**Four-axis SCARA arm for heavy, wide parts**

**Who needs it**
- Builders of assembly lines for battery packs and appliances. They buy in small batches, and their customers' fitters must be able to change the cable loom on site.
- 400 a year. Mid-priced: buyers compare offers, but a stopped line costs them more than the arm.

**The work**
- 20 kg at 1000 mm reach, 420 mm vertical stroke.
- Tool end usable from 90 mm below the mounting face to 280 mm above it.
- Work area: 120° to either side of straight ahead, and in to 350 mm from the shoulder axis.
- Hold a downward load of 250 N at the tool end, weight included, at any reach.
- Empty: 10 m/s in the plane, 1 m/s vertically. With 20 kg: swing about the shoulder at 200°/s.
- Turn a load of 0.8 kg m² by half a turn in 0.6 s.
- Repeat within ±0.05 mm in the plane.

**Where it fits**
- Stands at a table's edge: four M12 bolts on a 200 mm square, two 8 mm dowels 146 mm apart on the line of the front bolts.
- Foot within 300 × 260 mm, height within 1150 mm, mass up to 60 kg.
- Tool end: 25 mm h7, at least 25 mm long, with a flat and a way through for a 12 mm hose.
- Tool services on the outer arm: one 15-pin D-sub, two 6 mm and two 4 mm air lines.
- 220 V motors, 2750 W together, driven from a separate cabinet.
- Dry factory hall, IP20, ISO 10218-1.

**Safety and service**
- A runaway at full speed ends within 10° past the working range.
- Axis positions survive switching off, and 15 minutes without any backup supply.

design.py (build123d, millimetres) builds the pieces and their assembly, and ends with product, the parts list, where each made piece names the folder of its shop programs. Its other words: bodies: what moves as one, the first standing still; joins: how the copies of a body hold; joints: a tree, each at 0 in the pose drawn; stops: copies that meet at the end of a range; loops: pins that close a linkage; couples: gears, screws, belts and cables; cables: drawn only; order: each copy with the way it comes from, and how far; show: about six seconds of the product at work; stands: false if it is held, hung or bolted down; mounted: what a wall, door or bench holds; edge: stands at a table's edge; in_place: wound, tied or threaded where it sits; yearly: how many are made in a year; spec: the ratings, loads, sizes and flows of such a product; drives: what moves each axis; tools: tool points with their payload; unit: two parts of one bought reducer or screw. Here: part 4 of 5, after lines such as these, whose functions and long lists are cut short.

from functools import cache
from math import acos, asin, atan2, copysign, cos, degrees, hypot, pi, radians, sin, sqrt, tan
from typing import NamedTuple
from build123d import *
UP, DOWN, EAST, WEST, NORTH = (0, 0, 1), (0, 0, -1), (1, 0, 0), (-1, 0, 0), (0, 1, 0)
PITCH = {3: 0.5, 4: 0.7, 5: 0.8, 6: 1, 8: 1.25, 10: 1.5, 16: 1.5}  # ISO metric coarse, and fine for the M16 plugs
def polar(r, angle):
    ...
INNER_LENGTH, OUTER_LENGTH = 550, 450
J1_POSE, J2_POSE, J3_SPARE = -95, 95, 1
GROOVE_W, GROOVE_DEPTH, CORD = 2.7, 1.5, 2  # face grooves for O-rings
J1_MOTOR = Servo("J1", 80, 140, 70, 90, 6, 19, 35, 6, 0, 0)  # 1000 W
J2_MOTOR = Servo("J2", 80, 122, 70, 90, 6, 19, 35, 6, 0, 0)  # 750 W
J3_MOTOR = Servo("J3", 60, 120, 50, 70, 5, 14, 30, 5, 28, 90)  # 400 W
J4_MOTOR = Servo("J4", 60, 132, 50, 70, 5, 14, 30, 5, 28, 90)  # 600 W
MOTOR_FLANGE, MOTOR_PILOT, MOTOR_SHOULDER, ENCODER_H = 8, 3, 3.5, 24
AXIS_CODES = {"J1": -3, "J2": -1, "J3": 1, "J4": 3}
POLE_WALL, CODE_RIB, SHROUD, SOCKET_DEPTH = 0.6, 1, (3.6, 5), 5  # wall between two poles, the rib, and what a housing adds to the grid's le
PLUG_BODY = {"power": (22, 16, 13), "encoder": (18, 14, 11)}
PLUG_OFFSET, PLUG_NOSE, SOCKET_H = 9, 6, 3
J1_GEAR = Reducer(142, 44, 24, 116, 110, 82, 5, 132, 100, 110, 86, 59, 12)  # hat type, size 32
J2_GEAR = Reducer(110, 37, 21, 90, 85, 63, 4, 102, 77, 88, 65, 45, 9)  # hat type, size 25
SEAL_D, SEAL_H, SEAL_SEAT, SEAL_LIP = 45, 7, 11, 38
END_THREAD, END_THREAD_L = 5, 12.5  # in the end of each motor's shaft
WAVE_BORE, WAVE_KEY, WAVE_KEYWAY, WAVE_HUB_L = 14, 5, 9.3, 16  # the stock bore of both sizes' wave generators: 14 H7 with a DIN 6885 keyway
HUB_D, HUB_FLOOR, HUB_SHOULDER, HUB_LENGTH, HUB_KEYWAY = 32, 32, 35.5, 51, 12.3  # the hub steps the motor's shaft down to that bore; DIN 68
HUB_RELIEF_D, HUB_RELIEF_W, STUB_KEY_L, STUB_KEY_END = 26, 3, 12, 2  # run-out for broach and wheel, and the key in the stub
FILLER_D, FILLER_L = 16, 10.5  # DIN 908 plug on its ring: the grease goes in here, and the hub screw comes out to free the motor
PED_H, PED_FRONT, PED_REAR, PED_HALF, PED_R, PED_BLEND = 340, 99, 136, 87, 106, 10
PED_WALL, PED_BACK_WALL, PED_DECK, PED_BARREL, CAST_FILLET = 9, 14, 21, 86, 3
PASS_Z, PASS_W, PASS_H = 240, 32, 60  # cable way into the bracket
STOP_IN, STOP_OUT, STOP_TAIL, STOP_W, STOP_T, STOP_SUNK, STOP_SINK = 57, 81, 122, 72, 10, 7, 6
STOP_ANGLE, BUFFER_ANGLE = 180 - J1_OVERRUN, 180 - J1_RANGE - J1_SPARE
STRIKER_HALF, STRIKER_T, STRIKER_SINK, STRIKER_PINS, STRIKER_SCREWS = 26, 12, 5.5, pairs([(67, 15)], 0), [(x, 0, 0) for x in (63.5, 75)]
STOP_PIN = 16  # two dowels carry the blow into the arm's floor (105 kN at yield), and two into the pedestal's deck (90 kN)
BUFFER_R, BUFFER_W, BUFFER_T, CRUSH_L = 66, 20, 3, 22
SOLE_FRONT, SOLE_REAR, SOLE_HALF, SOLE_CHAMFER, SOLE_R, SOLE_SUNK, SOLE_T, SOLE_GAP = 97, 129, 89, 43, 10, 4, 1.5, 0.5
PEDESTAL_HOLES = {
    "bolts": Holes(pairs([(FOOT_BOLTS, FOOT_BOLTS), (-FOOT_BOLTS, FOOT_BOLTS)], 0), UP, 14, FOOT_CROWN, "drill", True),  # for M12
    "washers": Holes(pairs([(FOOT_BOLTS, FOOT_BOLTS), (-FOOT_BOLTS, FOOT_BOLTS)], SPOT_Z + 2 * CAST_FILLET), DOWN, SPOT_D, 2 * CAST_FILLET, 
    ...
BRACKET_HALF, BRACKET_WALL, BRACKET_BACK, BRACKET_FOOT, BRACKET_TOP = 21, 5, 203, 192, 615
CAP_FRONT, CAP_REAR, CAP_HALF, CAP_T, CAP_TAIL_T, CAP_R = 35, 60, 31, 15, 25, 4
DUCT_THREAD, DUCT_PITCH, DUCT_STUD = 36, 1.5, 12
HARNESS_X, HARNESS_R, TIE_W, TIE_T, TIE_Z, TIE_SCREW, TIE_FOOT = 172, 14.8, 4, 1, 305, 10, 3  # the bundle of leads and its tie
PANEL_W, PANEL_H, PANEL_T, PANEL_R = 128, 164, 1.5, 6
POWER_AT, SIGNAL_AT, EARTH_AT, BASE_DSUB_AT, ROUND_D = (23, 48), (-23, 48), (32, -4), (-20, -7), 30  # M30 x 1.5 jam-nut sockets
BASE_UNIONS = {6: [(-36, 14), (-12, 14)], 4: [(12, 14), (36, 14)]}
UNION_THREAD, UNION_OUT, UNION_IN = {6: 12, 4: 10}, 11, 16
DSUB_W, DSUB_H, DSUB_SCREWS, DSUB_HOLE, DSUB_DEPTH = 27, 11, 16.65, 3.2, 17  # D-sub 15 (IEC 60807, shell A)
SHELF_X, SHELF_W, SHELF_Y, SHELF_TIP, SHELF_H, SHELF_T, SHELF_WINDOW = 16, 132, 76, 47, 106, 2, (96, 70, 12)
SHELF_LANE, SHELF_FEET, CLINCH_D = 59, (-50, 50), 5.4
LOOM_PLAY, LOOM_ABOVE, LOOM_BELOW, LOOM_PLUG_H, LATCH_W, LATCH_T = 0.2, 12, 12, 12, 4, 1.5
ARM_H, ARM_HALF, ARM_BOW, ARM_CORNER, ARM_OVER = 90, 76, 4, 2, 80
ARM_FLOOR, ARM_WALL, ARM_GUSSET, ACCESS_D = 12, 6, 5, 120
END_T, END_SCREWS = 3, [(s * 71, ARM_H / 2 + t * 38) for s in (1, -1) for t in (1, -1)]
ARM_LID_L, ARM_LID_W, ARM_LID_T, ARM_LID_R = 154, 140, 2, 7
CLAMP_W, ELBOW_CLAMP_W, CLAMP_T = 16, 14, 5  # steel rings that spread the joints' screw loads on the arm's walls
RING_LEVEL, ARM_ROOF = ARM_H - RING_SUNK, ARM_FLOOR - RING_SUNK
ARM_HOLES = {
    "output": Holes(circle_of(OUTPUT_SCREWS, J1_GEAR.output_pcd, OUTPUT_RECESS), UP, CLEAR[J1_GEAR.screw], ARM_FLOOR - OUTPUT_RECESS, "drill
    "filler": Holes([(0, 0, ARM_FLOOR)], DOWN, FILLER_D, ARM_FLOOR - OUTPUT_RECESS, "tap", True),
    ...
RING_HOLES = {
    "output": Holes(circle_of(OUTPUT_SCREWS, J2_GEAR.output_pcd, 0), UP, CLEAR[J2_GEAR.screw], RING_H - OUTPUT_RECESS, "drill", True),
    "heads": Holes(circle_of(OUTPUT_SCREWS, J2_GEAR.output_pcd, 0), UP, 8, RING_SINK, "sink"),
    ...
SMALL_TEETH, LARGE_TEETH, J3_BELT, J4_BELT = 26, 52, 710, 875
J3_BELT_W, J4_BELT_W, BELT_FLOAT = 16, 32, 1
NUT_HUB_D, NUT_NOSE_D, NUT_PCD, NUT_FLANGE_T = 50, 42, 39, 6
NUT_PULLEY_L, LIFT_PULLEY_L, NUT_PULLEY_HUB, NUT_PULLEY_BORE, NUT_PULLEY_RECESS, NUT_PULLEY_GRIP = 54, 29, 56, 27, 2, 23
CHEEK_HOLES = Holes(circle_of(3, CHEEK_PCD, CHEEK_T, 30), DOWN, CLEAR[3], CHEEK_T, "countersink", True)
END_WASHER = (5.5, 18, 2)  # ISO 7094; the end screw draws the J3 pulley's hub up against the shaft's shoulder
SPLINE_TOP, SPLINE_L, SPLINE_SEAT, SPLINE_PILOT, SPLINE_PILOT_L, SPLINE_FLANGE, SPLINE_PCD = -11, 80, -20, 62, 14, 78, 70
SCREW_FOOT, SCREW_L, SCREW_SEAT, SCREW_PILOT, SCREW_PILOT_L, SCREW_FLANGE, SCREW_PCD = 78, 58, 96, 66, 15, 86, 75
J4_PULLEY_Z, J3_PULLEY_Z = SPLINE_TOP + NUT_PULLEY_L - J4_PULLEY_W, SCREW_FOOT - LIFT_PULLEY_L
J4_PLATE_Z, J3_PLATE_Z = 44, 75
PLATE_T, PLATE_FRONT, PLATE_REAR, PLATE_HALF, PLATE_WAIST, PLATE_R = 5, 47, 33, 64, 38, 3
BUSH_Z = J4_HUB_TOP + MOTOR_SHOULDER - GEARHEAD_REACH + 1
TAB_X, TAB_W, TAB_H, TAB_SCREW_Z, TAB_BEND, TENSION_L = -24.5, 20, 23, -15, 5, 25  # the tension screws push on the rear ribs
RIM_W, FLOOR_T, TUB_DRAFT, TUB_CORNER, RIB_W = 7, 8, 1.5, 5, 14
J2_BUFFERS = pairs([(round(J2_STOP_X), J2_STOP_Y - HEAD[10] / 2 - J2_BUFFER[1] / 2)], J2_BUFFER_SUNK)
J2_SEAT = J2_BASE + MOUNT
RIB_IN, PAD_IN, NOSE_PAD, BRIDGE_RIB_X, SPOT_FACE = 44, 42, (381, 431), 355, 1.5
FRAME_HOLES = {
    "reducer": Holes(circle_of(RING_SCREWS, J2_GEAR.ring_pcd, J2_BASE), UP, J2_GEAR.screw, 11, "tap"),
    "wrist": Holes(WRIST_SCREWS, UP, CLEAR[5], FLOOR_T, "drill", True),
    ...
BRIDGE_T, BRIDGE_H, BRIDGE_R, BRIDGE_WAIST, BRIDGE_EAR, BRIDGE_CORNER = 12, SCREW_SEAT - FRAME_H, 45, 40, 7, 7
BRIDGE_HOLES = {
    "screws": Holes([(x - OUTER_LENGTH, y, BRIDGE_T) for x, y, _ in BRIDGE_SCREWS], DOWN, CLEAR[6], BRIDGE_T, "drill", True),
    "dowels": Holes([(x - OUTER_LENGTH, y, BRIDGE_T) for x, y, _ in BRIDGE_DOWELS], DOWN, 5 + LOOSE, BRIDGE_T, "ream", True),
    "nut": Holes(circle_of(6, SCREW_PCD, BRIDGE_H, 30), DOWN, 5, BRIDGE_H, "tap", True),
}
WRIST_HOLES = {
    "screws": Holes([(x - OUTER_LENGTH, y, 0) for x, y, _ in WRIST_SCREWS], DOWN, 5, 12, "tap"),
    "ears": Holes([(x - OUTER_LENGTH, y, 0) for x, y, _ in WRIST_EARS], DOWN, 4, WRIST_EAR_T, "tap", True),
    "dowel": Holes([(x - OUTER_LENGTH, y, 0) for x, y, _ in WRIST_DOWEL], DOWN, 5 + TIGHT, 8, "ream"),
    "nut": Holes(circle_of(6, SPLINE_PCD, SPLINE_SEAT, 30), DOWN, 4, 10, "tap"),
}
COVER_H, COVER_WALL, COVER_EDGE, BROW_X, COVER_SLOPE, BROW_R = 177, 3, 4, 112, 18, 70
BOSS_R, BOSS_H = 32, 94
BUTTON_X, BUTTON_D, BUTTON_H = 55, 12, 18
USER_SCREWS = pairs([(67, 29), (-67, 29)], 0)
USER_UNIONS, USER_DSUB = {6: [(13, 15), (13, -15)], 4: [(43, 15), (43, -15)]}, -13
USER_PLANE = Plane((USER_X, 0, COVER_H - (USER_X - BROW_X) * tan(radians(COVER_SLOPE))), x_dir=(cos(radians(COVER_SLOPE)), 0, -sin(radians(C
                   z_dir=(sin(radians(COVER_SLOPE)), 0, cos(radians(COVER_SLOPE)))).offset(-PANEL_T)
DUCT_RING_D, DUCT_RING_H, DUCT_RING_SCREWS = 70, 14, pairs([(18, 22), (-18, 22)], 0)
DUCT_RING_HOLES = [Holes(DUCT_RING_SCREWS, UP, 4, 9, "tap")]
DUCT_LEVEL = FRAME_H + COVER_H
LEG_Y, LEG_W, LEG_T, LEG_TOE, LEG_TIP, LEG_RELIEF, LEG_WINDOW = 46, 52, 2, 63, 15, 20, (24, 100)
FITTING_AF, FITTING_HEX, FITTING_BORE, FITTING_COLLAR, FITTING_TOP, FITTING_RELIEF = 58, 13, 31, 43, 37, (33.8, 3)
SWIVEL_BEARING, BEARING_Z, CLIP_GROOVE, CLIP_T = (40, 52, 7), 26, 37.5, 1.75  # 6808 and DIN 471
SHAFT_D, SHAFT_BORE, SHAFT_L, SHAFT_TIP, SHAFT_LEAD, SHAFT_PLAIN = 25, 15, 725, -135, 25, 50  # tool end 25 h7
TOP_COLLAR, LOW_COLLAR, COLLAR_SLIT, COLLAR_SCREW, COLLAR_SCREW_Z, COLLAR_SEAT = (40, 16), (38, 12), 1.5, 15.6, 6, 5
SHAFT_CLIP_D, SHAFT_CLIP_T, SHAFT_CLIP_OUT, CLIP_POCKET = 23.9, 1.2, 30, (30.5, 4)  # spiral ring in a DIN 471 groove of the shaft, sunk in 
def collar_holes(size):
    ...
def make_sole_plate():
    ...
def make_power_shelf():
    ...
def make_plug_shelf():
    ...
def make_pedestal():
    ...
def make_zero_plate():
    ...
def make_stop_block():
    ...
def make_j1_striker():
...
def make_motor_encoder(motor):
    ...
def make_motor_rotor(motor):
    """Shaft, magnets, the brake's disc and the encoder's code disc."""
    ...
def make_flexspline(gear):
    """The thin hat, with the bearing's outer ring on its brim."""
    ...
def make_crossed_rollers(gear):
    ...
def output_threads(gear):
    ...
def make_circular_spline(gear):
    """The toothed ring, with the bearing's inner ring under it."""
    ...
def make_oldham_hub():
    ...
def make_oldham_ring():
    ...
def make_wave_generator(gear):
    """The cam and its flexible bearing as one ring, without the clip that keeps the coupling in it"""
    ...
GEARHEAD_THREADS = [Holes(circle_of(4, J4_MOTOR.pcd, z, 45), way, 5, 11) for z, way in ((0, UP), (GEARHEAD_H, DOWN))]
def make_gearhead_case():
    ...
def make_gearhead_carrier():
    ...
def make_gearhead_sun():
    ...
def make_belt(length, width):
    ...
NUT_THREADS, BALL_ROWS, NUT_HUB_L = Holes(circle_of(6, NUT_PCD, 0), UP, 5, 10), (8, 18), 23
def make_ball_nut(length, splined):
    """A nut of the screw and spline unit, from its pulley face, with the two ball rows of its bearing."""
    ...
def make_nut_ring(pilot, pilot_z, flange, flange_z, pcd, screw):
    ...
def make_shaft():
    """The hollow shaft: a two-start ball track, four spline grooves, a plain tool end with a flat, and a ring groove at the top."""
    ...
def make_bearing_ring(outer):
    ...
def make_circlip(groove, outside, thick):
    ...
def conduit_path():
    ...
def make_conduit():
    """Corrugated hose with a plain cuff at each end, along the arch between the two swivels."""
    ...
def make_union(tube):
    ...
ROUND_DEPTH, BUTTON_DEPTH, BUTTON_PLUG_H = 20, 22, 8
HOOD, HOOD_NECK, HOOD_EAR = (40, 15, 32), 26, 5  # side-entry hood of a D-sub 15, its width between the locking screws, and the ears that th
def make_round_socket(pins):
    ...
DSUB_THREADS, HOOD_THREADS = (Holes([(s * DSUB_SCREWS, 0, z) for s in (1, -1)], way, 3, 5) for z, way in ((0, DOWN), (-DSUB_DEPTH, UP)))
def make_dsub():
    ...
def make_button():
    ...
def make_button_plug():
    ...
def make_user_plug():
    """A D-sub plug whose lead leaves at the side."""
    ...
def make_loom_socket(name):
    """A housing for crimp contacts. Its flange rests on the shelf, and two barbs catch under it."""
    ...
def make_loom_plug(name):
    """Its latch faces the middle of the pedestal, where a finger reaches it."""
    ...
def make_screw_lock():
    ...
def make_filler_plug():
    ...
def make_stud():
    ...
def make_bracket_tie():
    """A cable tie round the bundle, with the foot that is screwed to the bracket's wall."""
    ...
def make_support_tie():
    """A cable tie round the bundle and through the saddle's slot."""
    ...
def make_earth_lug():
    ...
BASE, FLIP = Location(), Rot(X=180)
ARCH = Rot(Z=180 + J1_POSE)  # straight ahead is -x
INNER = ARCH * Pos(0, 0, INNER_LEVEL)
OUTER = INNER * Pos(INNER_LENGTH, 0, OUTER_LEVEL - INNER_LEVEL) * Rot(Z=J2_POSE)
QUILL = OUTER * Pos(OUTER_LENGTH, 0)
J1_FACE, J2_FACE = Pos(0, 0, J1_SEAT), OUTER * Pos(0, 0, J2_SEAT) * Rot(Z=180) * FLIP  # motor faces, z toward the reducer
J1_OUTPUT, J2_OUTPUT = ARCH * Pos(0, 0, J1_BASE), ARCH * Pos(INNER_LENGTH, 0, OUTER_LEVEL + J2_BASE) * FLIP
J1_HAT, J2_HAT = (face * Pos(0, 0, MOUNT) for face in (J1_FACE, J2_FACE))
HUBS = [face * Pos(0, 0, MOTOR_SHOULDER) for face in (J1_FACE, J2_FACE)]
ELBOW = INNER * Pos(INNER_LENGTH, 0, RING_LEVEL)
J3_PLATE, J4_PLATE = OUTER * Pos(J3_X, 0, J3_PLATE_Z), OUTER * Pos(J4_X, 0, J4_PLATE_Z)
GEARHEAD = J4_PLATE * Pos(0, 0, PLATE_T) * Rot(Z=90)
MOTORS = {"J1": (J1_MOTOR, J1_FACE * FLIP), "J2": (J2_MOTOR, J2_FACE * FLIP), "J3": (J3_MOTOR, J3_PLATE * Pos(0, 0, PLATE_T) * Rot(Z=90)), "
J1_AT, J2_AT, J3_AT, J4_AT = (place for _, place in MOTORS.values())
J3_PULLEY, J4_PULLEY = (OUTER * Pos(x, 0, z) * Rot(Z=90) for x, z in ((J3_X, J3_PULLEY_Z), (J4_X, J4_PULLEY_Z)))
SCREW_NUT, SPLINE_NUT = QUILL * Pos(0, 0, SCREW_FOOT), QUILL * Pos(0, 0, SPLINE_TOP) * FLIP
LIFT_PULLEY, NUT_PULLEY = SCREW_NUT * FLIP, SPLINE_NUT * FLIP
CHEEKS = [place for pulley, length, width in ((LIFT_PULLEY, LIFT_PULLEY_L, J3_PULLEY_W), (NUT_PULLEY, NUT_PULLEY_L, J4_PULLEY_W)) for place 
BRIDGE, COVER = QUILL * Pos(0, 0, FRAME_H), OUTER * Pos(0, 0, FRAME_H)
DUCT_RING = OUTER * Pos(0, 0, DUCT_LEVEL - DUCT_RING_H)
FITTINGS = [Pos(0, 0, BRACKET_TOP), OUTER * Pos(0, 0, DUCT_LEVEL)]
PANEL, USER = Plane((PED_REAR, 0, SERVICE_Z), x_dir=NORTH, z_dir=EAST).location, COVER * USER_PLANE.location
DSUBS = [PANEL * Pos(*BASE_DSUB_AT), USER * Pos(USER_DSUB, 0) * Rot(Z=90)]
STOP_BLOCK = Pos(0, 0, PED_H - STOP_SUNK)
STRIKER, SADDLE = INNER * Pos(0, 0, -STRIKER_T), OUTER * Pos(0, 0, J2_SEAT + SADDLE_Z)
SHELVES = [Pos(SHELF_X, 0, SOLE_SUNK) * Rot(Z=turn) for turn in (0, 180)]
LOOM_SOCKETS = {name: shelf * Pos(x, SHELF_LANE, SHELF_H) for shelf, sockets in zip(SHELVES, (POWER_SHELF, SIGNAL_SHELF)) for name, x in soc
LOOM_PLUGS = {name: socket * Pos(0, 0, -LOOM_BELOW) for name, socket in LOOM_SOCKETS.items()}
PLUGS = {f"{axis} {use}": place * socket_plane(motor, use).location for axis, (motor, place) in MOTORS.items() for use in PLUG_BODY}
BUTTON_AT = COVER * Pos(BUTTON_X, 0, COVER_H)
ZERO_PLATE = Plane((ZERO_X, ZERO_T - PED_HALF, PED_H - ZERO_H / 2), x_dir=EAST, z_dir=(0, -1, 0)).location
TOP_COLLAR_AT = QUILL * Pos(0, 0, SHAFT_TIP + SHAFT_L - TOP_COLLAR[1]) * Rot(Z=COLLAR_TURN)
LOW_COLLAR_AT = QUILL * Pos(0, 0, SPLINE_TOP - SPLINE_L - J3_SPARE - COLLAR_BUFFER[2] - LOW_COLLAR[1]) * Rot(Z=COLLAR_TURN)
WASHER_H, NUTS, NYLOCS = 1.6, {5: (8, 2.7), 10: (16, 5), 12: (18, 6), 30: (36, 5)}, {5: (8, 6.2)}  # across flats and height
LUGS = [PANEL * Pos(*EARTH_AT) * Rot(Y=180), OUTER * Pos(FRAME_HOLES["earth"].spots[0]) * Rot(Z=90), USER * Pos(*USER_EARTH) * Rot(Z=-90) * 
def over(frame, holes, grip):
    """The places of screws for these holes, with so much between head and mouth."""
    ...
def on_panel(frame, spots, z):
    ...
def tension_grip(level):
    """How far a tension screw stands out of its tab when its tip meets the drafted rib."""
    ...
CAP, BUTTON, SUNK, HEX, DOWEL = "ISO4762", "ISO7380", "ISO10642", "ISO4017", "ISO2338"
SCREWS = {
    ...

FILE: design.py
    "Wrist screw": (CAP, 5, 16, over(QUILL, WRIST_HOLES["screws"], FLOOR_T - SPOT_FACE)),
    "Wrist ear screw": (CAP, 4, 10, over(QUILL, WRIST_HOLES["ears"], FLOOR_T - 2 * SPOT_FACE)),
    "Spline ring screw": (CAP, 4, 14, over(QUILL, WRIST_HOLES["nut"], NUT_FLANGE_T)),
    "Screw ring screw": (CAP, 5, 16, over(BRIDGE, BRIDGE_HOLES["nut"], NUT_FLANGE_T)),
    "Nut pulley screw": (CAP, 5, 30, over(SCREW_NUT, NUT_THREADS, NUT_PULLEY_GRIP) + over(SPLINE_NUT, NUT_THREADS, NUT_PULLEY_GRIP)),
    "Bridge screw": (CAP, 6, 25, over(OUTER, FRAME_HOLES["bridge"], BRIDGE_T)),
    "Plate screw": (CAP, 6, 16, over(OUTER, FRAME_HOLES["J3 plate"], PLATE_T + WASHER_H) + over(OUTER, FRAME_HOLES["J4 plate"], PLATE_T + WASHER_H)),
    "Tension screw": (HEX, 5, TENSION_L, over(J3_PLATE, TAB_HOLES, tension_grip(J3_PLATE_Z)) + over(J4_PLATE, TAB_HOLES, tension_grip(J4_PLATE_Z))),
    "J3 motor screw": (CAP, 5, 14, over(J3_PLATE, J3_PLATE_HOLES, MOTOR_FLANGE)),
    "Gearhead screw": (SUNK, 5, 12, over(GEARHEAD, GEARHEAD_THREADS[0], PLATE_T)),
    "J4 motor screw": (CAP, 5, 16, over(GEARHEAD, GEARHEAD_THREADS[1], MOTOR_FLANGE)),
    "Pulley flange screw": (SUNK, 3, 8, [place for cheek in CHEEKS for place in over(cheek, CHEEK_HOLES, 0)]),
    "Pulley screw": (BUTTON, END_THREAD, 12, [J3_PULLEY * Pos(0, 0, -END_WASHER[2]) * FLIP]),
    "Saddle screw": (BUTTON, 3, 6, over(SADDLE, SADDLE_HOLES, LEG_T)),
    "Leg screw": (CAP, 5, 10, over(OUTER, FRAME_HOLES["legs"], LEG_T)),
    "Duct ring screw": (CAP, 4, 8, over(DUCT_RING, DUCT_RING_HOLES[0], LEG_T)),
    "Cover screw": (CAP, 4, 12, over(OUTER, FRAME_HOLES["cover"], COVER_WALL)),
    "User panel screw": (BUTTON, 3, 6, on_panel(USER, USER_SCREWS, PANEL_T)),
    "User plug screw": (CAP, 3, 10, over(DSUBS[1], HOOD_THREADS, HOOD_EAR)),
    "Collar screw": (CAP, 4, 12, [place for frame, size in ((TOP_COLLAR_AT, TOP_COLLAR), (LOW_COLLAR_AT, LOW_COLLAR)) for place in over(frame, collar_holes(size)[2], COLLAR_SEAT)]),
    "Dowel 6": (DOWEL, 6, 16, [place for frame, holes in ((BASE, PEDESTAL_HOLES["flange dowel"]), (BASE, PEDESTAL_HOLES["bracket dowels"]), (ELBOW, RING_HOLES["dowel"])) for place in over(frame, holes, -holes.depth)]),
    "Dowel 5": (DOWEL, 5, 16, [place for frame, holes in ((QUILL, WRIST_HOLES["dowel"]), (OUTER, FRAME_HOLES["bridge dowels"])) for place in over(frame, holes, -holes.depth)]),
    "Dowel 16": (DOWEL, STOP_PIN, 24, over(BASE, PEDESTAL_HOLES["stop dowels"], STOP_SUNK - PED_DECK) + over(INNER, ARM_HOLES["striker dowels"], -ARM_FLOOR)),
}
PLACES = {
    **{name: places for name, (*_, places) in SCREWS.items()},
    **{name: [STOP_BLOCK * Rot(Z=side * BUFFER_ANGLE) * Pos(BUFFER_R, -side * (STRIKER_HALF + behind)) for side in (1, -1)] for name, behind in (("Buffer", BUFFER_T / 2), ("Crush block", BUFFER_T + CRUSH_L / 2))},
    "J2 buffer": [OUTER * Pos(spot) for spot in J2_BUFFERS],
    "Clinch nut": [shelf * Pos(x, SHELF_LANE, SHELF_T) for shelf in SHELVES for x in SHELF_FEET],
    **{f"Union {tube}": on_panel(PANEL, BASE_UNIONS[tube], PANEL_T) + on_panel(USER, USER_UNIONS[tube], PANEL_T) for tube in (6, 4)},
    **{f"Union nut {tube}": [place * FLIP for place in on_panel(PANEL, BASE_UNIONS[tube], 0) + on_panel(USER, USER_UNIONS[tube], 0)] for tube in (6, 4)},
    "Screw lock": [place for dsub in DSUBS for place in over(dsub, DSUB_THREADS, PANEL_T)],
    "Filler plug": over(INNER, ARM_HOLES["filler"], 0) + over(ELBOW, RING_HOLES["filler"], 0),
    "Earth nut": [PANEL * Pos(*EARTH_AT, PANEL_T), LUGS[2] * Pos(0, 0, 1)],
    "Socket nut": [place * FLIP for place in on_panel(PANEL, [POWER_AT, SIGNAL_AT], 0)],
    "Insert": on_panel(USER, USER_SCREWS, 0) + over(SADDLE, SADDLE_HOLES, 0),
    "Plate washer": over(OUTER, FRAME_HOLES["J3 plate"], PLATE_T) + over(OUTER, FRAME_HOLES["J4 plate"], PLATE_T),
    "Lock nut": over(J3_PLATE, TAB_HOLES, 0) + over(J4_PLATE, TAB_HOLES, 0),
    "Pulley flange": CHEEKS,
    "Support leg": [OUTER * Pos(0, 0, J2_SEAT) * Rot(Z=turn) for turn in (0, 180)],
}


@cache
def standard(name):
    kind, d, length, _ = SCREWS[name]
    return {CAP: make_cap_screw, BUTTON: make_button_screw, SUNK: make_countersunk_screw, HEX: make_hex_screw, DOWEL: make_dowel}[kind](d, length)


if __name__ == "__main__":
    hub, washer, seal, buffer, dsub = make_generator_hub(), make_hub_washer(), make_shaft_seal(), make_buffer(), make_dsub()
    end_plate, lid, leg, fitting, swivel = make_end_plate(), make_arm_lid(), make_support_leg(), make_conduit_fitting(), make_conduit_swivel()
    clinch, insert, j2_buffer = make_clinch_nut(), make_insert(), make_j2_buffer()
    oldham_hub, oldham_ring = make_oldham_hub(), make_oldham_ring()
    crush, cheek, lug, lock, filler = make_crush_block(), make_pulley_flange(), make_earth_lug(), make_screw_lock(), make_filler_plug()
    assembly = Compound(children=[
        BASE * make_pedestal(),  # Pedestal-1
        Pos(0, 0, SOLE_SUNK - SOLE_T) * make_sole_plate(),  # Sole plate-1
        SHELVES[0] * make_power_shelf(),  # Power shelf-1
        SHELVES[1] * make_plug_shelf(),  # Plug shelf-1
        *[place * clinch for place in PLACES["Clinch nut"]],  # Clinch nut
        LOOM_SOCKETS["J2 power"] * make_loom_socket("J2 power"),  # J2 power loom socket-1
        LOOM_SOCKETS["J3 power"] * make_loom_socket("J3 power"),  # J3 power loom socket-1
        LOOM_SOCKETS["J4 power"] * make_loom_socket("J4 power"),  # J4 power loom socket-1
        LOOM_SOCKETS["J2 encoder"] * make_loom_socket("J2 encoder"),  # J2 encoder loom socket-1
        LOOM_SOCKETS["J3 encoder"] * make_loom_socket("J3 encoder"),  # J3 encoder loom socket-1
        LOOM_SOCKETS["J4 encoder"] * make_loom_socket("J4 encoder"),  # J4 encoder loom socket-1
        LOOM_SOCKETS["Button"] * make_loom_socket("Button"),  # Button loom socket-1
        LOOM_SOCKETS["User"] * make_loom_socket("User"),  # User loom socket-1
        LOOM_PLUGS["J2 power"] * make_loom_plug("J2 power"),  # J2 power loom plug-1
        LOOM_PLUGS["J3 power"] * make_loom_plug("J3 power"),  # J3 power loom plug-1
        LOOM_PLUGS["J4 power"] * make_loom_plug("J4 power"),  # J4 power loom plug-1
        LOOM_PLUGS["J2 encoder"] * make_loom_plug("J2 encoder"),  # J2 encoder loom plug-1
        LOOM_PLUGS["J3 encoder"] * make_loom_plug("J3 encoder"),  # J3 encoder loom plug-1
        LOOM_PLUGS["J4 encoder"] * make_loom_plug("J4 encoder"),  # J4 encoder loom plug-1
        LOOM_PLUGS["Button"] * make_loom_plug("Button"),  # Button loom plug-1
        LOOM_PLUGS["User"] * make_loom_plug("User"),  # User loom plug-1
        ZERO_PLATE * make_zero_plate(),  # Zero plate-1
        STOP_BLOCK * make_stop_block(),  # Stop block-1
        *[place * buffer for place in PLACES["Buffer"]],  # Buffer
        *[place * crush for place in PLACES["Crush block"]],  # Crush block
        BASE * make_cable_bracket(),  # Cable bracket-1
        BASE * make_bracket_lid(),  # Bracket lid-1
        PANEL * make_connector_panel(),  # Connector panel-1
        PANEL * Pos(*POWER_AT, PANEL_T) * make_round_socket(24),  # Power socket-1
        PANEL * Pos(*SIGNAL_AT, PANEL_T) * make_round_socket(19),  # Encoder socket-1
        *[place * make_nut(ROUND_D, *NUTS[ROUND_D]) for place in PLACES["Socket nut"]],  # Socket nut
        *[place * dsub for place in DSUBS],  # User socket
        *[place * lock for place in PLACES["Screw lock"]],  # Screw lock
        *[place * make_union(6) for place in PLACES["Union 6"]],  # Union 6
        *[place * make_union(4) for place in PLACES["Union 4"]],  # Union 4
        *[place * make_nut(12, *NUTS[12]) for place in PLACES["Union nut 6"]],  # Union nut 6
        *[place * make_nut(10, *NUTS[10]) for place in PLACES["Union nut 4"]],  # Union nut 4
        *[place * lug for place in LUGS],  # Earth lug
        *[place * make_nut(5, *NYLOCS[5]) for place in PLACES["Earth nut"]],  # Earth nut
        LUGS[2] * Pos(0, 0, -PANEL_T) * make_stud(),  # Earth stud-1
        Pos(HARNESS_X, 0, TIE_Z) * make_bracket_tie(),  # Bracket tie-1
        SADDLE * make_loom_saddle(),  # Loom saddle-1
        SADDLE * make_support_tie(),  # Support tie-1
        J1_FACE * make_j1_flange(),  # J1 flange-1
        J1_AT * make_motor_stator(J1_MOTOR),  # J1 stator-1
        J1_AT * make_motor_rotor(J1_MOTOR),  # J1 rotor-1
        J1_AT * make_motor_encoder(J1_MOTOR),  # J1 encoder-1
        J1_HAT * make_flexspline(J1_GEAR),  # J1 flexspline-1
        J1_HAT * make_crossed_rollers(J1_GEAR),  # J1 crossed rollers-1
        J1_HAT * make_wave_generator(J1_GEAR),  # J1 wave generator-1
        J1_HAT * oldham_hub,  # J1 Oldham hub-1
        J1_HAT * oldham_ring,  # J1 Oldham ring-1
        J1_OUTPUT * make_circular_spline(J1_GEAR),  # J1 circular spline-1
        J1_HAT * Pos(0, 0, -GROOVE_DEPTH / 2) * make_o_ring(J1_GEAR.back_seal),  # J1 back O-ring-1
        J1_OUTPUT * Pos(0, 0, J1_GEAR.height + GROOVE_DEPTH / 2) * make_o_ring(J1_GEAR.face_seal),  # J1 face O-ring-1
        *[place * hub for place in HUBS],  # Generator hub
        *[place * Pos(0, 0, HUB_SHOULDER + WAVE_HUB_L) * washer for place in HUBS],  # Hub washer
        *[place * make_key(*motor_key(J1_MOTOR)) for place in (J1_AT, J2_AT)],  # Key 6
        *[place * make_key(WAVE_BORE, WAVE_KEY, STUB_KEY_L, STUB_KEY_Z) for place in HUBS],  # Stub key
        *[face * Pos(0, 0, SEAL_SEAT - SEAL_H) * seal for face in (J1_FACE, J2_FACE)],  # Shaft seal
        PLUGS["J1 power"] * make_plug("J1", "power"),  # J1 power plug-1
        PLUGS["J1 encoder"] * make_plug("J1", "encoder"),  # J1 encoder plug-1
        PLUGS["J2 power"] * make_plug("J2", "power"),  # J2 power plug-1
        PLUGS["J2 encoder"] * make_plug("J2", "encoder"),  # J2 encoder plug-1
        PLUGS["J3 power"] * make_plug("J3", "power"),  # J3 power plug-1
        PLUGS["J3 encoder"] * make_plug("J3", "encoder"),  # J3 encoder plug-1
        PLUGS["J4 power"] * make_plug("J4", "power"),  # J4 power plug-1
        PLUGS["J4 encoder"] * make_plug("J4", "encoder"),  # J4 encoder plug-1
        INNER * make_inner_arm(),  # Inner arm-1
        INNER * Pos(0, 0, ARM_FLOOR) * make_clamp_ring(),  # Clamp ring-1
        STRIKER * make_j1_striker(),  # J1 striker-1
        ELBOW * Pos(0, 0, -ARM_ROOF - CLAMP_T) * make_elbow_clamp_ring(),  # Elbow clamp ring-1
        *[place * filler for place in PLACES["Filler plug"]],  # Filler plug
        INNER * Plane.YZ.offset(-ARM_OVER - END_T).location * end_plate,  # End plate-1
        INNER * Plane.YZ.offset(INNER_LENGTH + ARM_OVER).location * end_plate,  # End plate-2
        INNER * Pos(0, 0, ARM_H) * lid,  # Arm lid-1
        INNER * Pos(INNER_LENGTH, 0, -ARM_LID_T) * lid,  # Arm lid-2
        ELBOW * make_elbow_ring(),  # Elbow ring-1
        OUTER * make_outer_arm_frame(),  # Outer arm frame-1
        *[place * j2_buffer for place in PLACES["J2 buffer"]],  # J2 buffer
        J2_AT * make_motor_stator(J2_MOTOR),  # J2 stator-1
        J2_AT * make_motor_rotor(J2_MOTOR),  # J2 rotor-1
        J2_AT * make_motor_encoder(J2_MOTOR),  # J2 encoder-1
        J2_HAT * make_flexspline(J2_GEAR),  # J2 flexspline-1
        J2_HAT * make_crossed_rollers(J2_GEAR),  # J2 crossed rollers-1
        J2_HAT * make_wave_generator(J2_GEAR),  # J2 wave generator-1
        J2_HAT * oldham_hub,  # J2 Oldham hub-1
        J2_HAT * oldham_ring,  # J2 Oldham ring-1
        J2_OUTPUT * make_circular_spline(J2_GEAR),  # J2 circular spline-1
        J2_HAT * Pos(0, 0, -GROOVE_DEPTH / 2) * make_o_ring(J2_GEAR.back_seal),  # J2 back O-ring-1
        J2_OUTPUT * Pos(0, 0, J2_GEAR.height + GROOVE_DEPTH / 2) * make_o_ring(J2_GEAR.face_seal),  # J2 face O-ring-1
        J3_PLATE * make_j3_plate(),  # J3 motor plate-1
        J3_AT * make_motor_stator(J3_MOTOR),  # J3 stator-1
        J3_AT * make_motor_rotor(J3_MOTOR),  # J3 rotor-1
        J3_AT * make_motor_brake(J3_MOTOR),  # J3 brake-1
        J3_AT * make_motor_encoder(J3_MOTOR),  # J3 encoder-1
        J4_PLATE * make_j4_plate(),  # J4 motor plate-1
        GEARHEAD * make_gearhead_case(),  # Gearhead case-1
        GEARHEAD * make_gearhead_carrier(),  # Gearhead carrier-1
        GEARHEAD * make_gearhead_sun(),  # Gearhead sun-1
        J4_AT * make_motor_stator(J4_MOTOR),  # J4 stator-1
        J4_AT * make_motor_rotor(J4_MOTOR),  # J4 rotor-1
        J4_AT * make_motor_brake(J4_MOTOR),  # J4 brake-1
        J4_AT * make_motor_encoder(J4_MOTOR),  # J4 encoder-1
        *[place * make_key(*motor_key(J3_MOTOR)) for place in (J3_AT, J4_AT)],  # Key 5
        J3_PULLEY * make_drive_pulley(),  # Drive pulley-1
        J3_PULLEY * Pos(0, 0, -END_WASHER[2]) * make_washer(*END_WASHER),  # Pulley washer-1
        J4_PULLEY * make_gearhead_pulley(),  # Gearhead pulley-1
        J4_PULLEY * Pos(0, 0, BUSH_Z) * make_locking_bush(),  # Locking bush-1
        *[place * cheek for place in PLACES["Pulley flange"]],  # Pulley flange
        *[place * make_washer(6.4, 12, WASHER_H) for place in PLACES["Plate washer"]],  # Plate washer
        *[place * make_nut(5, *NUTS[5]) for place in PLACES["Lock nut"]],  # Lock nut
        QUILL * Pos(0, 0, J3_PULLEY_Z + BELT_FLOAT) * make_belt(J3_BELT, J3_BELT_W),  # J3 belt-1
        QUILL * Pos(0, 0, J4_PULLEY_Z + BELT_FLOAT) * make_belt(J4_BELT, J4_BELT_W),  # J4 belt-1
        LIFT_PULLEY * make_lift_pulley(),  # Lift pulley-1
        NUT_PULLEY * make_nut_pulley(),  # Nut pulley-1
        BRIDGE * make_nut_bridge(),  # Nut bridge-1
        SCREW_NUT * make_ball_nut(SCREW_L, False),  # Screw nut-1
        SCREW_NUT * make_nut_ring(SCREW_PILOT, (SCREW_SEAT - SCREW_FOOT - SCREW_PILOT_L, SCREW_SEAT - SCREW_FOOT), SCREW_FLANGE, SCREW_SEAT - SCREW_FOOT, SCREW_PCD, 5),  # Screw nut bearing-1
        QUILL * make_wrist_housing(),  # Wrist housing-1
        SPLINE_NUT * make_ball_nut(SPLINE_L, True),  # Spline nut-1
        SPLINE_NUT * make_nut_ring(SPLINE_PILOT, (SPLINE_TOP - SPLINE_SEAT, SPLINE_TOP - SPLINE_SEAT + SPLINE_PILOT_L), SPLINE_FLANGE, SPLINE_TOP - SPLINE_SEAT - NUT_FLANGE_T, SPLINE_PCD, 4),  # Spline nut bearing-1
        QUILL * Pos(0, 0, SHAFT_TIP) * make_shaft(),  # Shaft-1
        TOP_COLLAR_AT * make_top_collar(),  # Top collar-1
        LOW_COLLAR_AT * make_lower_collar(),  # Lower collar-1
        TOP_COLLAR_AT * Pos(0, 0, TOP_COLLAR[1] - CLIP_POCKET[1]) * make_circlip(SHAFT_CLIP_D, SHAFT_CLIP_OUT, SHAFT_CLIP_T),  # Retaining ring-1
        SCREW_NUT * Pos(0, 0, SCREW_L) * make_lift_buffer(),  # Lift buffer-1
        LOW_COLLAR_AT * Pos(0, 0, LOW_COLLAR[1]) * make_collar_buffer(),  # Collar buffer-1
        *[place * leg for place in PLACES["Support leg"]],  # Support leg
        DUCT_RING * make_duct_ring(),  # Duct ring-1
        COVER * make_cover(),  # Cover-1
        COVER * Pos(OUTER_LENGTH, 0, BOSS_H) * make_guard_ring(),  # Guard ring-1
        USER * make_user_panel(),  # User panel-1
        *[place * insert for place in PLACES["Insert"]],  # Insert
        DSUBS[1] * Pos(0, 0, -DSUB_DEPTH) * make_user_plug(),  # User plug-1
        BUTTON_AT * make_button(),  # Brake button-1
        BUTTON_AT * Pos(0, 0, -BUTTON_DEPTH) * make_button_plug(),  # Button plug-1
        COVER * Pos(BUTTON_X, 0, COVER_H - COVER_WALL) * FLIP * make_nut(BUTTON_D, *NUTS[BUTTON_D]),  # Button nut-1
        *[place * fitting for place in FITTINGS],  # Conduit fitting
        *[place * swivel for place in FITTINGS],  # Conduit swivel
        *[place * Pos(0, 0, BEARING_Z) * make_bearing_ring(False) for place in FITTINGS],  # Swivel inner ring
        *[place * Pos(0, 0, BEARING_Z) * make_bearing_ring(True) for place in FITTINGS],  # Swivel outer ring

        *[place * Pos(0, 0, CLIP_Z) * make_circlip(CLIP_GROOVE, CLIP_GROOVE + 7, CLIP_T) for place in FITTINGS],  # Circlip
        ARCH * make_conduit(),  # Conduit-1
        *[place * standard("Motor screw") for place in PLACES["Motor screw"]],  # Motor screw
        *[place * standard("Hub screw") for place in PLACES["Hub screw"]],  # Hub screw
        *[place * standard("J1 flange screw") for place in PLACES["J1 flange screw"]],  # J1 flange screw
        *[place * standard("J1 ring screw") for place in PLACES["J1 ring screw"]],  # J1 ring screw
        *[place * standard("J1 output screw") for place in PLACES["J1 output screw"]],  # J1 output screw
        *[place * standard("Stop block screw") for place in PLACES["Stop block screw"]],  # Stop block screw
        *[place * standard("Sole screw") for place in PLACES["Sole screw"]],  # Sole screw
        *[place * standard("Shelf screw") for place in PLACES["Shelf screw"]],  # Shelf screw
        *[place * standard("Zero plate screw") for place in PLACES["Zero plate screw"]],  # Zero plate screw
        *[place * standard("Bracket screw") for place in PLACES["Bracket screw"]],  # Bracket screw
        *[place * standard("Bracket lid screw") for place in PLACES["Bracket lid screw"]],  # Bracket lid screw
        *[place * standard("Panel screw") for place in PLACES["Panel screw"]],  # Panel screw
        *[place * standard("Tie screw") for place in PLACES["Tie screw"]],  # Tie screw
        *[place * standard("Earth screw") for place in PLACES["Earth screw"]],  # Earth screw
        *[place * standard("Striker screw") for place in PLACES["Striker screw"]],  # Striker screw
        *[place * standard("J2 stop screw") for place in PLACES["J2 stop screw"]],  # J2 stop screw
        *[place * standard("Arm lid screw") for place in PLACES["Arm lid screw"]],  # Arm lid screw
        *[place * standard("End plate screw") for place in PLACES["End plate screw"]],  # End plate screw
        *[place * standard("Elbow ring screw") for place in PLACES["Elbow ring screw"]],  # Elbow ring screw
        *[place * standard("J2 output screw") for place in PLACES["J2 output screw"]],  # J2 output screw
        *[place * standard("J2 ring screw") for place in PLACES["J2 ring screw"]],  # J2 ring screw
        *[place * standard("Wrist screw") for place in PLACES["Wrist screw"]],  # Wrist screw
        *[place * standard("Wrist ear screw") for place in PLACES["Wrist ear screw"]],  # Wrist ear screw
        *[place * standard("Spline ring screw") for place in PLACES["Spline ring screw"]],  # Spline ring screw
        *[place * standard("Screw ring screw") for place in PLACES["Screw ring screw"]],  # Screw ring screw
        *[place * standard("Nut pulley screw") for place in PLACES["Nut pulley screw"]],  # Nut pulley screw
        *[place * standard("Bridge screw") for place in PLACES["Bridge screw"]],  # Bridge screw
        *[place * standard("Plate screw") for place in PLACES["Plate screw"]],  # Plate screw
        *[place * standard("Tension screw") for place in PLACES["Tension screw"]],  # Tension screw
        *[place * standard("J3 motor screw") for place in PLACES["J3 motor screw"]],  # J3 motor screw
        *[place * standard("Gearhead screw") for place in PLACES["Gearhead screw"]],  # Gearhead screw
        *[place * standard("J4 motor screw") for place in PLACES["J4 motor screw"]],  # J4 motor screw
        *[place * standard("Pulley flange screw") for place in PLACES["Pulley flange screw"]],  # Pulley flange screw
        *[place * standard("Pulley screw") for place in PLACES["Pulley screw"]],  # Pulley screw
        *[place * standard("Saddle screw") for place in PLACES["Saddle screw"]],  # Saddle screw
        *[place * standard("Leg screw") for place in PLACES["Leg screw"]],  # Leg screw
        *[place * standard("Duct ring screw") for place in PLACES["Duct ring screw"]],  # Duct ring screw
        *[place * standard("Cover screw") for place in PLACES["Cover screw"]],  # Cover screw
        *[place * standard("User panel screw") for place in PLACES["User panel screw"]],  # User panel screw
        *[place * standard("User plug screw") for place in PLACES["User plug screw"]],  # User plug screw
        *[place * standard("Collar screw") for place in PLACES["Collar screw"]],  # Collar screw
        *[place * standard("Dowel 6") for place in PLACES["Dowel 6"]],  # Dowel 6
        *[place * standard("Dowel 5") for place in PLACES["Dowel 5"]],  # Dowel 5
        *[place * standard("Dowel 16") for place in PLACES["Dowel 16"]],  # Dowel 16
    ])


# ================================================================ cables
def bent(frame, body, corners, radius):
    """A lead's points and headings along corners, with each corner rounded."""
    corners = [Vector(corner) for corner in corners]
    ways = [(b - a).normalized() for a, b in zip(corners, corners[1:])]
    run = [(corners[0], ways[0])]
    for corner, before, after in zip(corners[1:], ways, ways[1:]):
        reach = radius * tan(radians(before.get_angle(after)) / 2)
        run += [(corner - before * reach, before), (corner + after * reach, after)]
    run.append((corners[-1], ways[-1]))
    return [in_world(frame, body, *step) for k, step in enumerate(run) if k == 0 or (step[0] - run[k - 1][0]).length > 2]


def in_world(frame, body, point, way):
    plane = Plane(frame)
    point, ahead = plane.from_local_coords(point), plane.from_local_coords(point + way)
    return [body, [round(v, 2) for v in point], [round(v, 3) for v in ahead - point]]


def spot(frame, x=0, y=0, z=0, seen_from=BASE):
    return tuple((seen_from.inverse() * frame * Pos(x, y, z)).position)


def plug_nose(axis, use):
    long, _, high = PLUG_BODY[use]
    return spot(PLUGS[f"{axis} {use}"], long / 2 + PLUG_NOSE, 0, high / 2, BASE if axis == "J1" else OUTER)


def pin(socket, angle):
    """Where a lead leaves the back of one of the two round sockets."""
    u, v = polar(8, angle)
    return spot(PANEL, socket[0] + u, socket[1] + v, PANEL_T - ROUND_DEPTH)


HARNESS = [(100, PASS_Z), (HARNESS_X, PASS_Z), (HARNESS_X, 498), (0, 577), (0, BRACKET_TOP + 10)]  # middle of the bundle in pedestal and bracket
LANE_R, CORE_R = 11.4, 4
LOOP = [(8, 36), (70, 36), (70, 172)]  # y and z of the slack that lets the connector panel be drawn out


def pigtail(d, finish, start, riser, name):
    """A lead from the connector panel to its plug under a shelf, with slack to draw the panel out."""
    end, (y, low) = spot(LOOM_PLUGS[name], z=-LOOM_PLUG_H), LOOP[0]
    return {"d": d, "finish": finish, "through": bent(BASE, "base", [start, (riser, *start[1:]), (riser, copysign(y, start[1]), low), (*end[:2], low), end], 24)}


def from_panel(start, riser):
    return [start, (riser, *start[1:]), *[(riser, copysign(y, start[1]), z) for y, z in LOOP]]


def from_shelf(name, riser):
    """The leads from further forward run back over the others."""
    x, y, z = spot(LOOM_SOCKETS[name], z=LOOM_ABOVE)
    over_others = z + SHELF_X + SHELF_W / 2 - riser
    return [(x, y, z), (x, y, over_others + 18), (riser, y, over_others + 58)]


def through_conduit(d, finish, start, lane, corners):
    """A lead from its first corners in the pedestal up the bracket and over the arch to the outer arm; lane is its place in the bundle there."""
    radius, (p, q) = 3.6 * d, polar(*lane)
    along, across = polar(lane[0], 180 - lane[1] - J2_POSE)
    out, side = polar(lane[0], 180 - lane[1] - J2_POSE + 180 + J1_POSE)
    line = [Vector(x, 0, z) for x, z in HARNESS]
    normals = [Vector(NORTH).cross((b - a).normalized()) for a, b in zip(line, line[1:])]
    mitres = [normals[0], *[(a + b) / (1 + a.dot(b)) for a, b in zip(normals, normals[1:])], normals[-1]]
    first, *rest = [point + mitre * out + Vector(0, side, 0) for point, mitre in zip(line, mitres)]
    base = bent(BASE, "base", [*start, (start[-1][0], first.Y, first.Z), *rest], max(radius, 24))
    path = conduit_path()
    arch = [in_world(ARCH, "conduit", path @ (k / 16) + Vector(NORTH).cross(path % (k / 16)) * along + Vector(0, across, 0), path % (k / 16)) for k in range(17)]
    arm = bent(OUTER, "outer arm", [(p, q, DUCT_LEVEL), (p, q, corners[0]), *corners[1:]], radius)
    return {"d": d, "finish": finish, "through": base + arch + arm}


def plugged(d, finish, start, riser, name, lane, corners):
    """A pigtail of the connector panel, and the loom's lead that goes on from the shelf."""
    return pigtail(d, finish, start, riser, name), through_conduit(d, finish, from_shelf(name, riser), lane, corners)


def air_tube(tube, number, riser, lane, high, y, low, turn_x):
    union = PLACES[f"Union {tube}"]
    end = Vector(spot(union[number + 2], z=-UNION_IN, seen_from=OUTER))
    under = end - USER_PLANE.z_dir * (end.Z - low) / USER_PLANE.z_dir.Z
    return through_conduit(tube, "blue plastic", from_panel(spot(union[number], z=-UNION_IN), riser), lane, [high, (50, y, high), (115, y, low), (turn_x, y, low), under, end])


def harness():
    power, signal, earth = "orange rubber", "green rubber", "yellow rubber"
    noses = [plug_nose(axis, use) for axis in MOTORS for use in PLUG_BODY]
    behind = lambda number, run: (noses[number][0] - run, *noses[number][1:])
    user = spot(DSUBS[1], -HOOD_NECK / 2, 0, -DSUB_DEPTH - HOOD[2] / 2, OUTER)
    button = (BUTTON_X, 0, DUCT_LEVEL - BUTTON_DEPTH - BUTTON_PLUG_H)
    frame_lug, panel_lug = (spot(lug, 11.5, 0, 5, OUTER) for lug in LUGS[1:3])
    j1 = [{"d": d, "finish": finish, "through": bent(BASE, "base", [start, (94, *start[1:]), (94, nose[1], low), (*nose[:2], low), nose], 3.4 * d)}
          for d, finish, start, nose, low in ((6.5, power, pin(POWER_AT, 270), noses[0], 60), (5.5, signal, pin(SIGNAL_AT, 270), noses[1], 60))]
    small = [(2.5, earth, spot(LUGS[0], 11.5, 0, 5), pin(POWER_AT, 330), 104)]
    return [
        *j1,
        *plugged(6.5, power, pin(POWER_AT, 30), 76, "J2 power", (LANE_R, 160), [214, (*noses[2][:2], 190), noses[2]]),
        *plugged(5.5, signal, pin(SIGNAL_AT, 30), 72, "J2 encoder", (LANE_R, 200), [216, (*noses[3][:2], 195), noses[3]]),
        *plugged(6.5, power, pin(POWER_AT, 90), 69, "J3 power", (LANE_R, 80), [196, (45, 50, 196), (100, 50, noses[4][2]), behind(4, 45), noses[4]]),
        *plugged(5.5, signal, pin(SIGNAL_AT, 90), 65, "J3 encoder", (LANE_R, 120), [185, (55, 40, 185), behind(5, 60), noses[5]]),
        *plugged(6.5, power, pin(POWER_AT, 150), 62, "J4 power", (LANE_R, 40), [noses[6][2], behind(6, 42), noses[6]]),
        *plugged(5.5, signal, pin(SIGNAL_AT, 150), 59, "J4 encoder", (LANE_R, 0), [208, (44, 18, 208), behind(7, 16), noses[7]]),
        # The button's lead hangs in a loop that lets the cover rise 250, clear of the motors, before it is unplugged.
        *plugged(3.5, "grey rubber", pin(SIGNAL_AT, 330), 82, "Button", (CORE_R, 30), [192, (BUTTON_X, -16, 192), (BUTTON_X, -16, 90), (BUTTON_X, 12, 90), (BUTTON_X, 12, 170), (BUTTON_X, 0, 205), button]),
        # The user lead, the air tubes and the earth wire dip under the user panel, which comes out by 100 to be unplugged.
        *plugged(7, "grey rubber", spot(DSUBS[0], z=-DSUB_DEPTH), 79, "User", (CORE_R, 270), [202, (50, -44, 202), (125, -44, 127), (user[0], -44, 127), (user[0], -44, user[2]), user]),
        through_conduit(2.5, earth, from_panel(spot(LUGS[3], 11.5, 0, 5), 98), (CORE_R + 1.5, 90), [183, (frame_lug[0], frame_lug[1] + 1, 183), (frame_lug[0], frame_lug[1] + 1, frame_lug[2])]),
        {"d": 2.5, "finish": earth, "through": bent(OUTER, "outer arm", [frame_lug, (*frame_lug[:2], 85), (62, -35, 172), (140, -35, 150), (panel_lug[0], -35, 150), (panel_lug[0], -35, panel_lug[2]), panel_lug], 9)},
        air_tube(6, 1, 93, (LANE_R, 320), 194, -42, 120, 225),
        air_tube(6, 0, 86, (LANE_R, 280), 193, -52, 115, 240),
        air_tube(4, 1, 91, (LANE_R, 240), 186, -46, 106, 250),
        air_tube(4, 0, 86, (CORE_R, 150), 182, -52, 98, 266),
        *[{"d": d, "finish": finish, "through": bent(BASE, "base", [a, (x, *a[1:]), (x, *b[1:]), b], 3.6 * d)} for d, finish, a, b, x in small],
    ]


# ================================================================ the product
def copies(name, first=1, last=None):
    return [f"{name}-{k}" for k in range(first, (last or len(PLACES[name])) + 1)]


def one_each(*names):
    return [f"{name}-1" for name in names]


def female(*sets):
    return [{"male": False, "d": holes.d, "pitch": PITCH[holes.d], "from": list(mouth), "to": list(Vector(mouth) + Vector(holes.way) * holes.depth)} for holes in sets for mouth in holes.spots]


def thread(male, d, pitch, z0, z1):
    return [{"male": male, "d": d, "pitch": pitch, "from": [0, 0, z0], "to": [0, 0, z1]}]


def made(folder, material, finish, **more):
    return {"folder": folder, "material": material, "finish": finish, **more}


def bought(name, material, finish, grams, **more):
    return {"bought": name, "material": material, "finish": finish, "grams": grams, **more}


def put(names, way, travel, frame=BASE):
    return {"put": [names] if isinstance(names, str) else names, "from": in_world(frame, "", Vector(), Vector(way))[2], "travel": travel}


def group(name, first, *steps):
    return {"group": name, "steps": [{"put": [first] if isinstance(first, str) else first}, *steps]}


def motor_parts(axis):
    return one_each(*[f"{axis} {part}" for part in ("stator", "rotor", "encoder", "brake")[:4 if MOTORS[axis][0].brake else 3]])


def motor_plugs(*axes):
    return one_each(*[f"{axis} {use} plug" for axis in axes for use in PLUG_BODY])


def connector(kind, name, poles, grams):
    rating = f"250 V {20 if poles.grid == 5 else 13} A" if "power" in name else "50 V 2 A"
    coding = f", coding {name[:2]}" if name[:2] in AXIS_CODES else ""
    return bought(f"keyed {kind}, {2 * poles.columns} poles on a {poles.grid} grid, {rating}{coding}", "PA6", "black plastic" if "power" in name else "light grey plastic", grams)


REDUCER_PARTS = ("flexspline", "crossed rollers", "circular spline", "wave generator", "Oldham hub", "Oldham ring")


def reducer_parts(axis):
    return one_each(*[f"{axis} {part}" for part in REDUCER_PARTS])


def motor_pieces(axis, name, stator, rotor):
    motor = MOTORS[axis][0]
    parts = {"stator": bought(name, "steel", "black paint", stator), "rotor": bought(name, "steel", "steel", rotor, threads=female(end_thread(motor))), "encoder": bought(name, "plastic", "black plastic", 2 * motor.frame)}
    if motor.brake:
        parts["brake"] = bought(name, "steel", "dark grey paint", 400)
    return {f"{axis} {part}": piece for part, piece in parts.items()}


def reducer_pieces(axis, gear, name, grams):
    return {f"{axis} {part}": bought(name, "steel", "steel", mass, **({"threads": female(output_threads(gear))} if part == "circular spline" else {})) for part, mass in zip(REDUCER_PARTS, grams)}


def input_parts(k):
    """What turns with the rotor of J1 (k = 1) or J2."""
    return [f"J{k} rotor-1", *reducer_parts(f"J{k}")[3:], f"Key 6-{k}", f"Generator hub-{k}", f"Hub washer-{k}", f"Hub screw-{k}", f"Stub key-{k}"]


def cheek_parts(k):
    return [*copies("Pulley flange", 2 * k - 1, 2 * k), *copies("Pulley flange screw", 6 * k - 5, 6 * k)]


def motor_steps(k, face):
    """Seal, motor and hub go onto the J1 flange (k = 1) or the outer arm frame."""
    return [put(f"Shaft seal-{k}", DOWN, 40, face), group(f"J{k} motor", motor_parts(f"J{k}"), put(f"Key 6-{k}", EAST, 10, face), put(motor_plugs(f"J{k}"), EAST, 10, face)),
            put(f"@J{k} motor", DOWN, 80, face), put(copies("Motor screw", 4 * k - 3, 4 * k), DOWN, 150, face),
            group(f"J{k} hub", f"Generator hub-{k}", put(f"Stub key-{k}", EAST, 15, face)), put(f"@J{k} hub", UP, 80, face)]


def reducer_steps(k, face):
    return [put(f"J{k} back O-ring-1", UP, 60, face), put(reducer_parts(f"J{k}"), UP, 60, face), put(copies(f"J{k} ring screw"), UP, 60, face), put(f"Hub washer-{k}", UP, 20, face), put(f"Hub screw-{k}", UP, 50, face)]


def tension_steps(k):
    return [put(copies("Lock nut", 2 * k - 1, 2 * k), WEST, 10, OUTER), put(copies("Tension screw", 2 * k - 1, 2 * k), WEST, 30, OUTER)]


def flanged(k, pulley):
    """A large pulley with its two flanges."""
    return group(f"flanged pulley {k}", pulley, *[step for n in (2 * k - 1, 2 * k) for step in (put(f"Pulley flange-{n}", UP, 30, CHEEKS[n - 1]), put(copies("Pulley flange screw", 3 * n - 2, 3 * n), UP, 30, CHEEKS[n - 1]))])


def plate_steps(k):
    """The drive's pulley goes down into the slack loop of its belt; the drive is then drawn back and screwed down."""
    return [put(f"@J{k + 2} drive", UP, 90), put(copies("Plate washer", 4 * k - 3, 4 * k), UP, 60), put(copies("Plate screw", 4 * k - 3, 4 * k), UP, 70)]


def panel_steps(k, frame):
    """Air unions and the user socket go into the connector panel (k = 1) or the user panel."""
    pair = lambda name: copies(name, 2 * k - 1, 2 * k)
    return [put(pair("Union 6") + pair("Union 4"), UP, 25, frame), put(pair("Union nut 6") + pair("Union nut 4"), DOWN, 25, frame), put(f"User socket-{k}", DOWN, 20, frame), put(pair("Screw lock"), UP, 10, frame)]


def shelf_steps(k, sockets):
    """By way of the service opening, the loom's sockets are snapped into a shelf and the panel's pigtails plugged in from below."""
    inward = SHELF_LANE / 2 * (-1) ** k
    return [{"put": [f"{name} loom {part}-1" for name in sockets], "path": [[0, 0, rise], [0, inward, 0], [PED_REAR + SHELF_W / 2, 0, 0]]} for part, rise in (("socket", LOOM_BELOW + 2), ("plug", -SOCKET_DEPTH - 1))]


def swivel_steps(k):
    return [group(f"swivel {k}", f"Conduit swivel-{k}", put([f"Swivel inner ring-{k}", f"Swivel outer ring-{k}"], UP, 30)),
            group(f"fitting {k}", f"Conduit fitting-{k}", put(f"@swivel {k}", UP, 30), put(f"Circlip-{k}", UP, 25)), put(f"@fitting {k}", UP, 20)]


def hinge(name, on, moves, frame, **more):
    return {"name": name, "type": "hinge", "on": on, "moves": moves, "at": spot(frame), "axis": UP, **more}


WHITE, CAST, TURNED, SHEET, URETHANE = "#f2f2f2 paint", "aluminium A356", "aluminium 6061-T6", "steel DC01", "TPU"
IN_SIGHT = [f"{place} screw" for place in ("Zero plate", "Bracket", "Bracket lid", "Panel", "Earth", "J2 stop", "Arm lid", "End plate", "Cover", "User panel", "Collar")]
SHELF_COPIES = one_each("Power shelf", "Plug shelf")
BALL_SCREW, BALL_SPLINE, GEARHEAD_NAME = "ball screw and spline shaft 25 x 25 C5 with rotary screw nut", "rotary ball spline nut 25 with flanged bearing", "planetary gearbox size 60, 10:1, 40 N m, 1500 N radial, 3 arcmin, plain shaft"
product = {
    "name": "SCARA robot, 20 kg, 1000 mm, high-inertia wrist",
    "yearly": 400,
    "pieces": {
        "Pedestal": made("pedestal", CAST, WHITE),
        "Sole plate": made("sole_plate", SHEET, "zinc steel"),
        "Zero plate": made("zero_plate", "mild steel S235", WHITE),
        "Stop block": made("stop_block", "steel C45", "blackened steel"),
        "J1 striker": made("j1_striker", "steel C45", "blackened steel"),
        "Buffer": made("buffer", URETHANE, "black rubber"),
        "Crush block": made("crush_block", "aluminium 6063-T6", "aluminium"),
        "J2 buffer": made("j2_buffer", URETHANE, "#f2f2f2 plastic"),
        "Lift buffer": made("lift_buffer", URETHANE, "black rubber"),
        "Collar buffer": made("collar_buffer", URETHANE, "black rubber"),
        "Power shelf": made("power_shelf", SHEET, "zinc steel"),
        "Plug shelf": made("plug_shelf", SHEET, "zinc steel"),
        "Cable bracket": made("cable_bracket", CAST, WHITE, threads=thread(False, DUCT_THREAD, DUCT_PITCH, BRACKET_TOP, BRACKET_TOP - CAP_T)),
        "Bracket lid": made("bracket_lid", SHEET, WHITE),
        "Connector panel": made("connector_panel", SHEET, "zinc steel"),
        "J1 flange": made("j1_flange", TURNED, "aluminium"),
        "Generator hub": made("generator_hub", "alloy steel 42CrMo4", "steel"),
        "Hub washer": made("hub_washer", "steel C45", "blackened steel"),
        "Inner arm": made("inner_arm", "aluminium 6063-T6", WHITE),
        "Clamp ring": made("clamp_ring", "steel C45", "zinc steel"),
        "Elbow clamp ring": made("elbow_clamp_ring", "steel C45", "zinc steel"),
        "End plate": made("end_plate", "aluminium 5052-H32", WHITE),
        "Arm lid": made("arm_lid", "aluminium 5052-H32", WHITE),
        "Elbow ring": made("elbow_ring", TURNED, "aluminium"),
        "Outer arm frame": made("outer_arm_frame", CAST, WHITE),
        "J3 motor plate": made("j3_motor_plate", "mild steel S235", "zinc steel"),
        "J4 motor plate": made("j4_motor_plate", "mild steel S235", "zinc steel"),
        "Pulley flange": made("pulley_flange", TURNED, "aluminium"),
        "Nut pulley": made("nut_pulley", "aluminium 7075-T6", "aluminium"),
        "Lift pulley": made("lift_pulley", "aluminium 7075-T6", "aluminium"),
        "Nut bridge": made("nut_bridge", TURNED, "aluminium"),
        "Wrist housing": made("wrist_housing", CAST, "#12a3ad paint"),
        "Top collar": made("top_collar", "stainless steel 303", "stainless steel"),
        "Lower collar": made("lower_collar", "stainless steel 303", "stainless steel"),
        "Support leg": made("support_leg", SHEET, "zinc steel"),
        "Loom saddle": made("loom_saddle", "PA12", "black plastic"),
        "Duct ring": made("duct_ring", TURNED, "aluminium", threads=thread(False, DUCT_THREAD, DUCT_PITCH, DUCT_RING_H, 0)),
        "Cover": made("cover", "ABS", "#f2f2f2 plastic"),
        "Guard ring": made("guard_ring", "acetal (POM)", "#f2f2f2 plastic"),
        "User panel": made("user_panel", SHEET, WHITE),
        "Conduit fitting": made("conduit_fitting", TURNED, "aluminium", threads=thread(True, DUCT_THREAD, DUCT_PITCH, -FITTING_RELIEF[1], -DUCT_STUD)),
        "Conduit swivel": made("conduit_swivel", TURNED, "chrome"),
        **motor_pieces("J1", "AC servo motor 220 V 1000 W, 80 frame, 3.18 N m, battery-free multiturn absolute encoder", 2050, 800),
        **motor_pieces("J2", "AC servo motor 220 V 750 W, 80 frame, 2.39 N m, battery-free multiturn absolute encoder", 1600, 640),
        **motor_pieces("J3", "AC servo motor 220 V 400 W, 60 frame, 1.27 N m, 24 V brake of 1.5 N m, battery-free multiturn absolute encoder", 750, 300),
        **motor_pieces("J4", "AC servo motor 220 V 600 W, 60 frame, 1.91 N m, 24 V brake of 2 N m, battery-free multiturn absolute encoder", 1000, 380),
        **reducer_pieces("J1", J1_GEAR, "strain wave reducer size 32, 80:1, hat type with crossed roller bearing and Oldham coupling, bore 14 H7 with keyway", (1050, 130, 1400, 305, 60, 25)),
        **reducer_pieces("J2", J2_GEAR, "strain wave reducer size 25, 50:1, hat type with crossed roller bearing and Oldham coupling, bore 14 H7 with keyway", (490, 70, 600, 65, 60, 25)),
        "Gearhead case": bought(GEARHEAD_NAME, "steel", "aluminium", 620, threads=female(*GEARHEAD_THREADS)),
        "Gearhead carrier": bought(GEARHEAD_NAME, "steel", "steel", 280),
        "Gearhead sun": bought(GEARHEAD_NAME, "steel", "steel", 100),
        "Shaft": bought(BALL_SCREW, "steel", "steel", 1690),
        "Screw nut": bought(BALL_SCREW, "steel", "steel", 400, threads=female(NUT_THREADS)),
        "Screw nut bearing": bought(BALL_SCREW, "steel", "steel", 260),
        "Spline nut": bought(BALL_SPLINE, "steel", "steel", 660, threads=female(NUT_THREADS)),
        "Spline nut bearing": bought(BALL_SPLINE, "steel", "steel", 220),
        "J3 belt": bought(f"timing belt {J3_BELT_W} AT5 / {J3_BELT}, steel cords", "TPU", "black rubber", 40),
        "J4 belt": bought(f"timing belt {J4_BELT_W} AT5 / {J4_BELT}, high-load type, steel cords", "TPU", "black rubber", 100),
        **{f"{axis} {side} O-ring": {"bought": f"ORING {bore_d}x{CORD}", "material": "rubber NBR"} for axis, gear in (("J1", J1_GEAR), ("J2", J2_GEAR)) for side, bore_d in (("back", gear.back_seal), ("face", gear.face_seal))},
        "Shaft seal": bought(f"radial shaft seal DIN 3760 {HUB_D}x{SEAL_D}x{SEAL_H}", "rubber FKM", "black rubber", 9),
        "Filler plug": bought("screw plug DIN 908 M16x1.5 with sealing ring DIN 7603", "steel", "zinc steel", 24, threads=thread(True, FILLER_D, PITCH[FILLER_D], 0, -FILLER_L)),
        "Key 6": bought("parallel key DIN 6885 A 6x6x25", "steel", "steel", 7),
        "Stub key": bought(f"parallel key DIN 6885 A {WAVE_KEY}x{WAVE_KEY}x{STUB_KEY_L}", "steel", "steel", 2),
        "Key 5": bought("parallel key DIN 6885 A 5x5x20", "steel", "steel", 4),
        "Drive pulley": bought(f"timing pulley {SMALL_TEETH} AT5 for {J3_BELT_W} belt, zero-backlash grooves, two flanges, bore 14 H7 with keyway", "aluminium", "aluminium", 65),
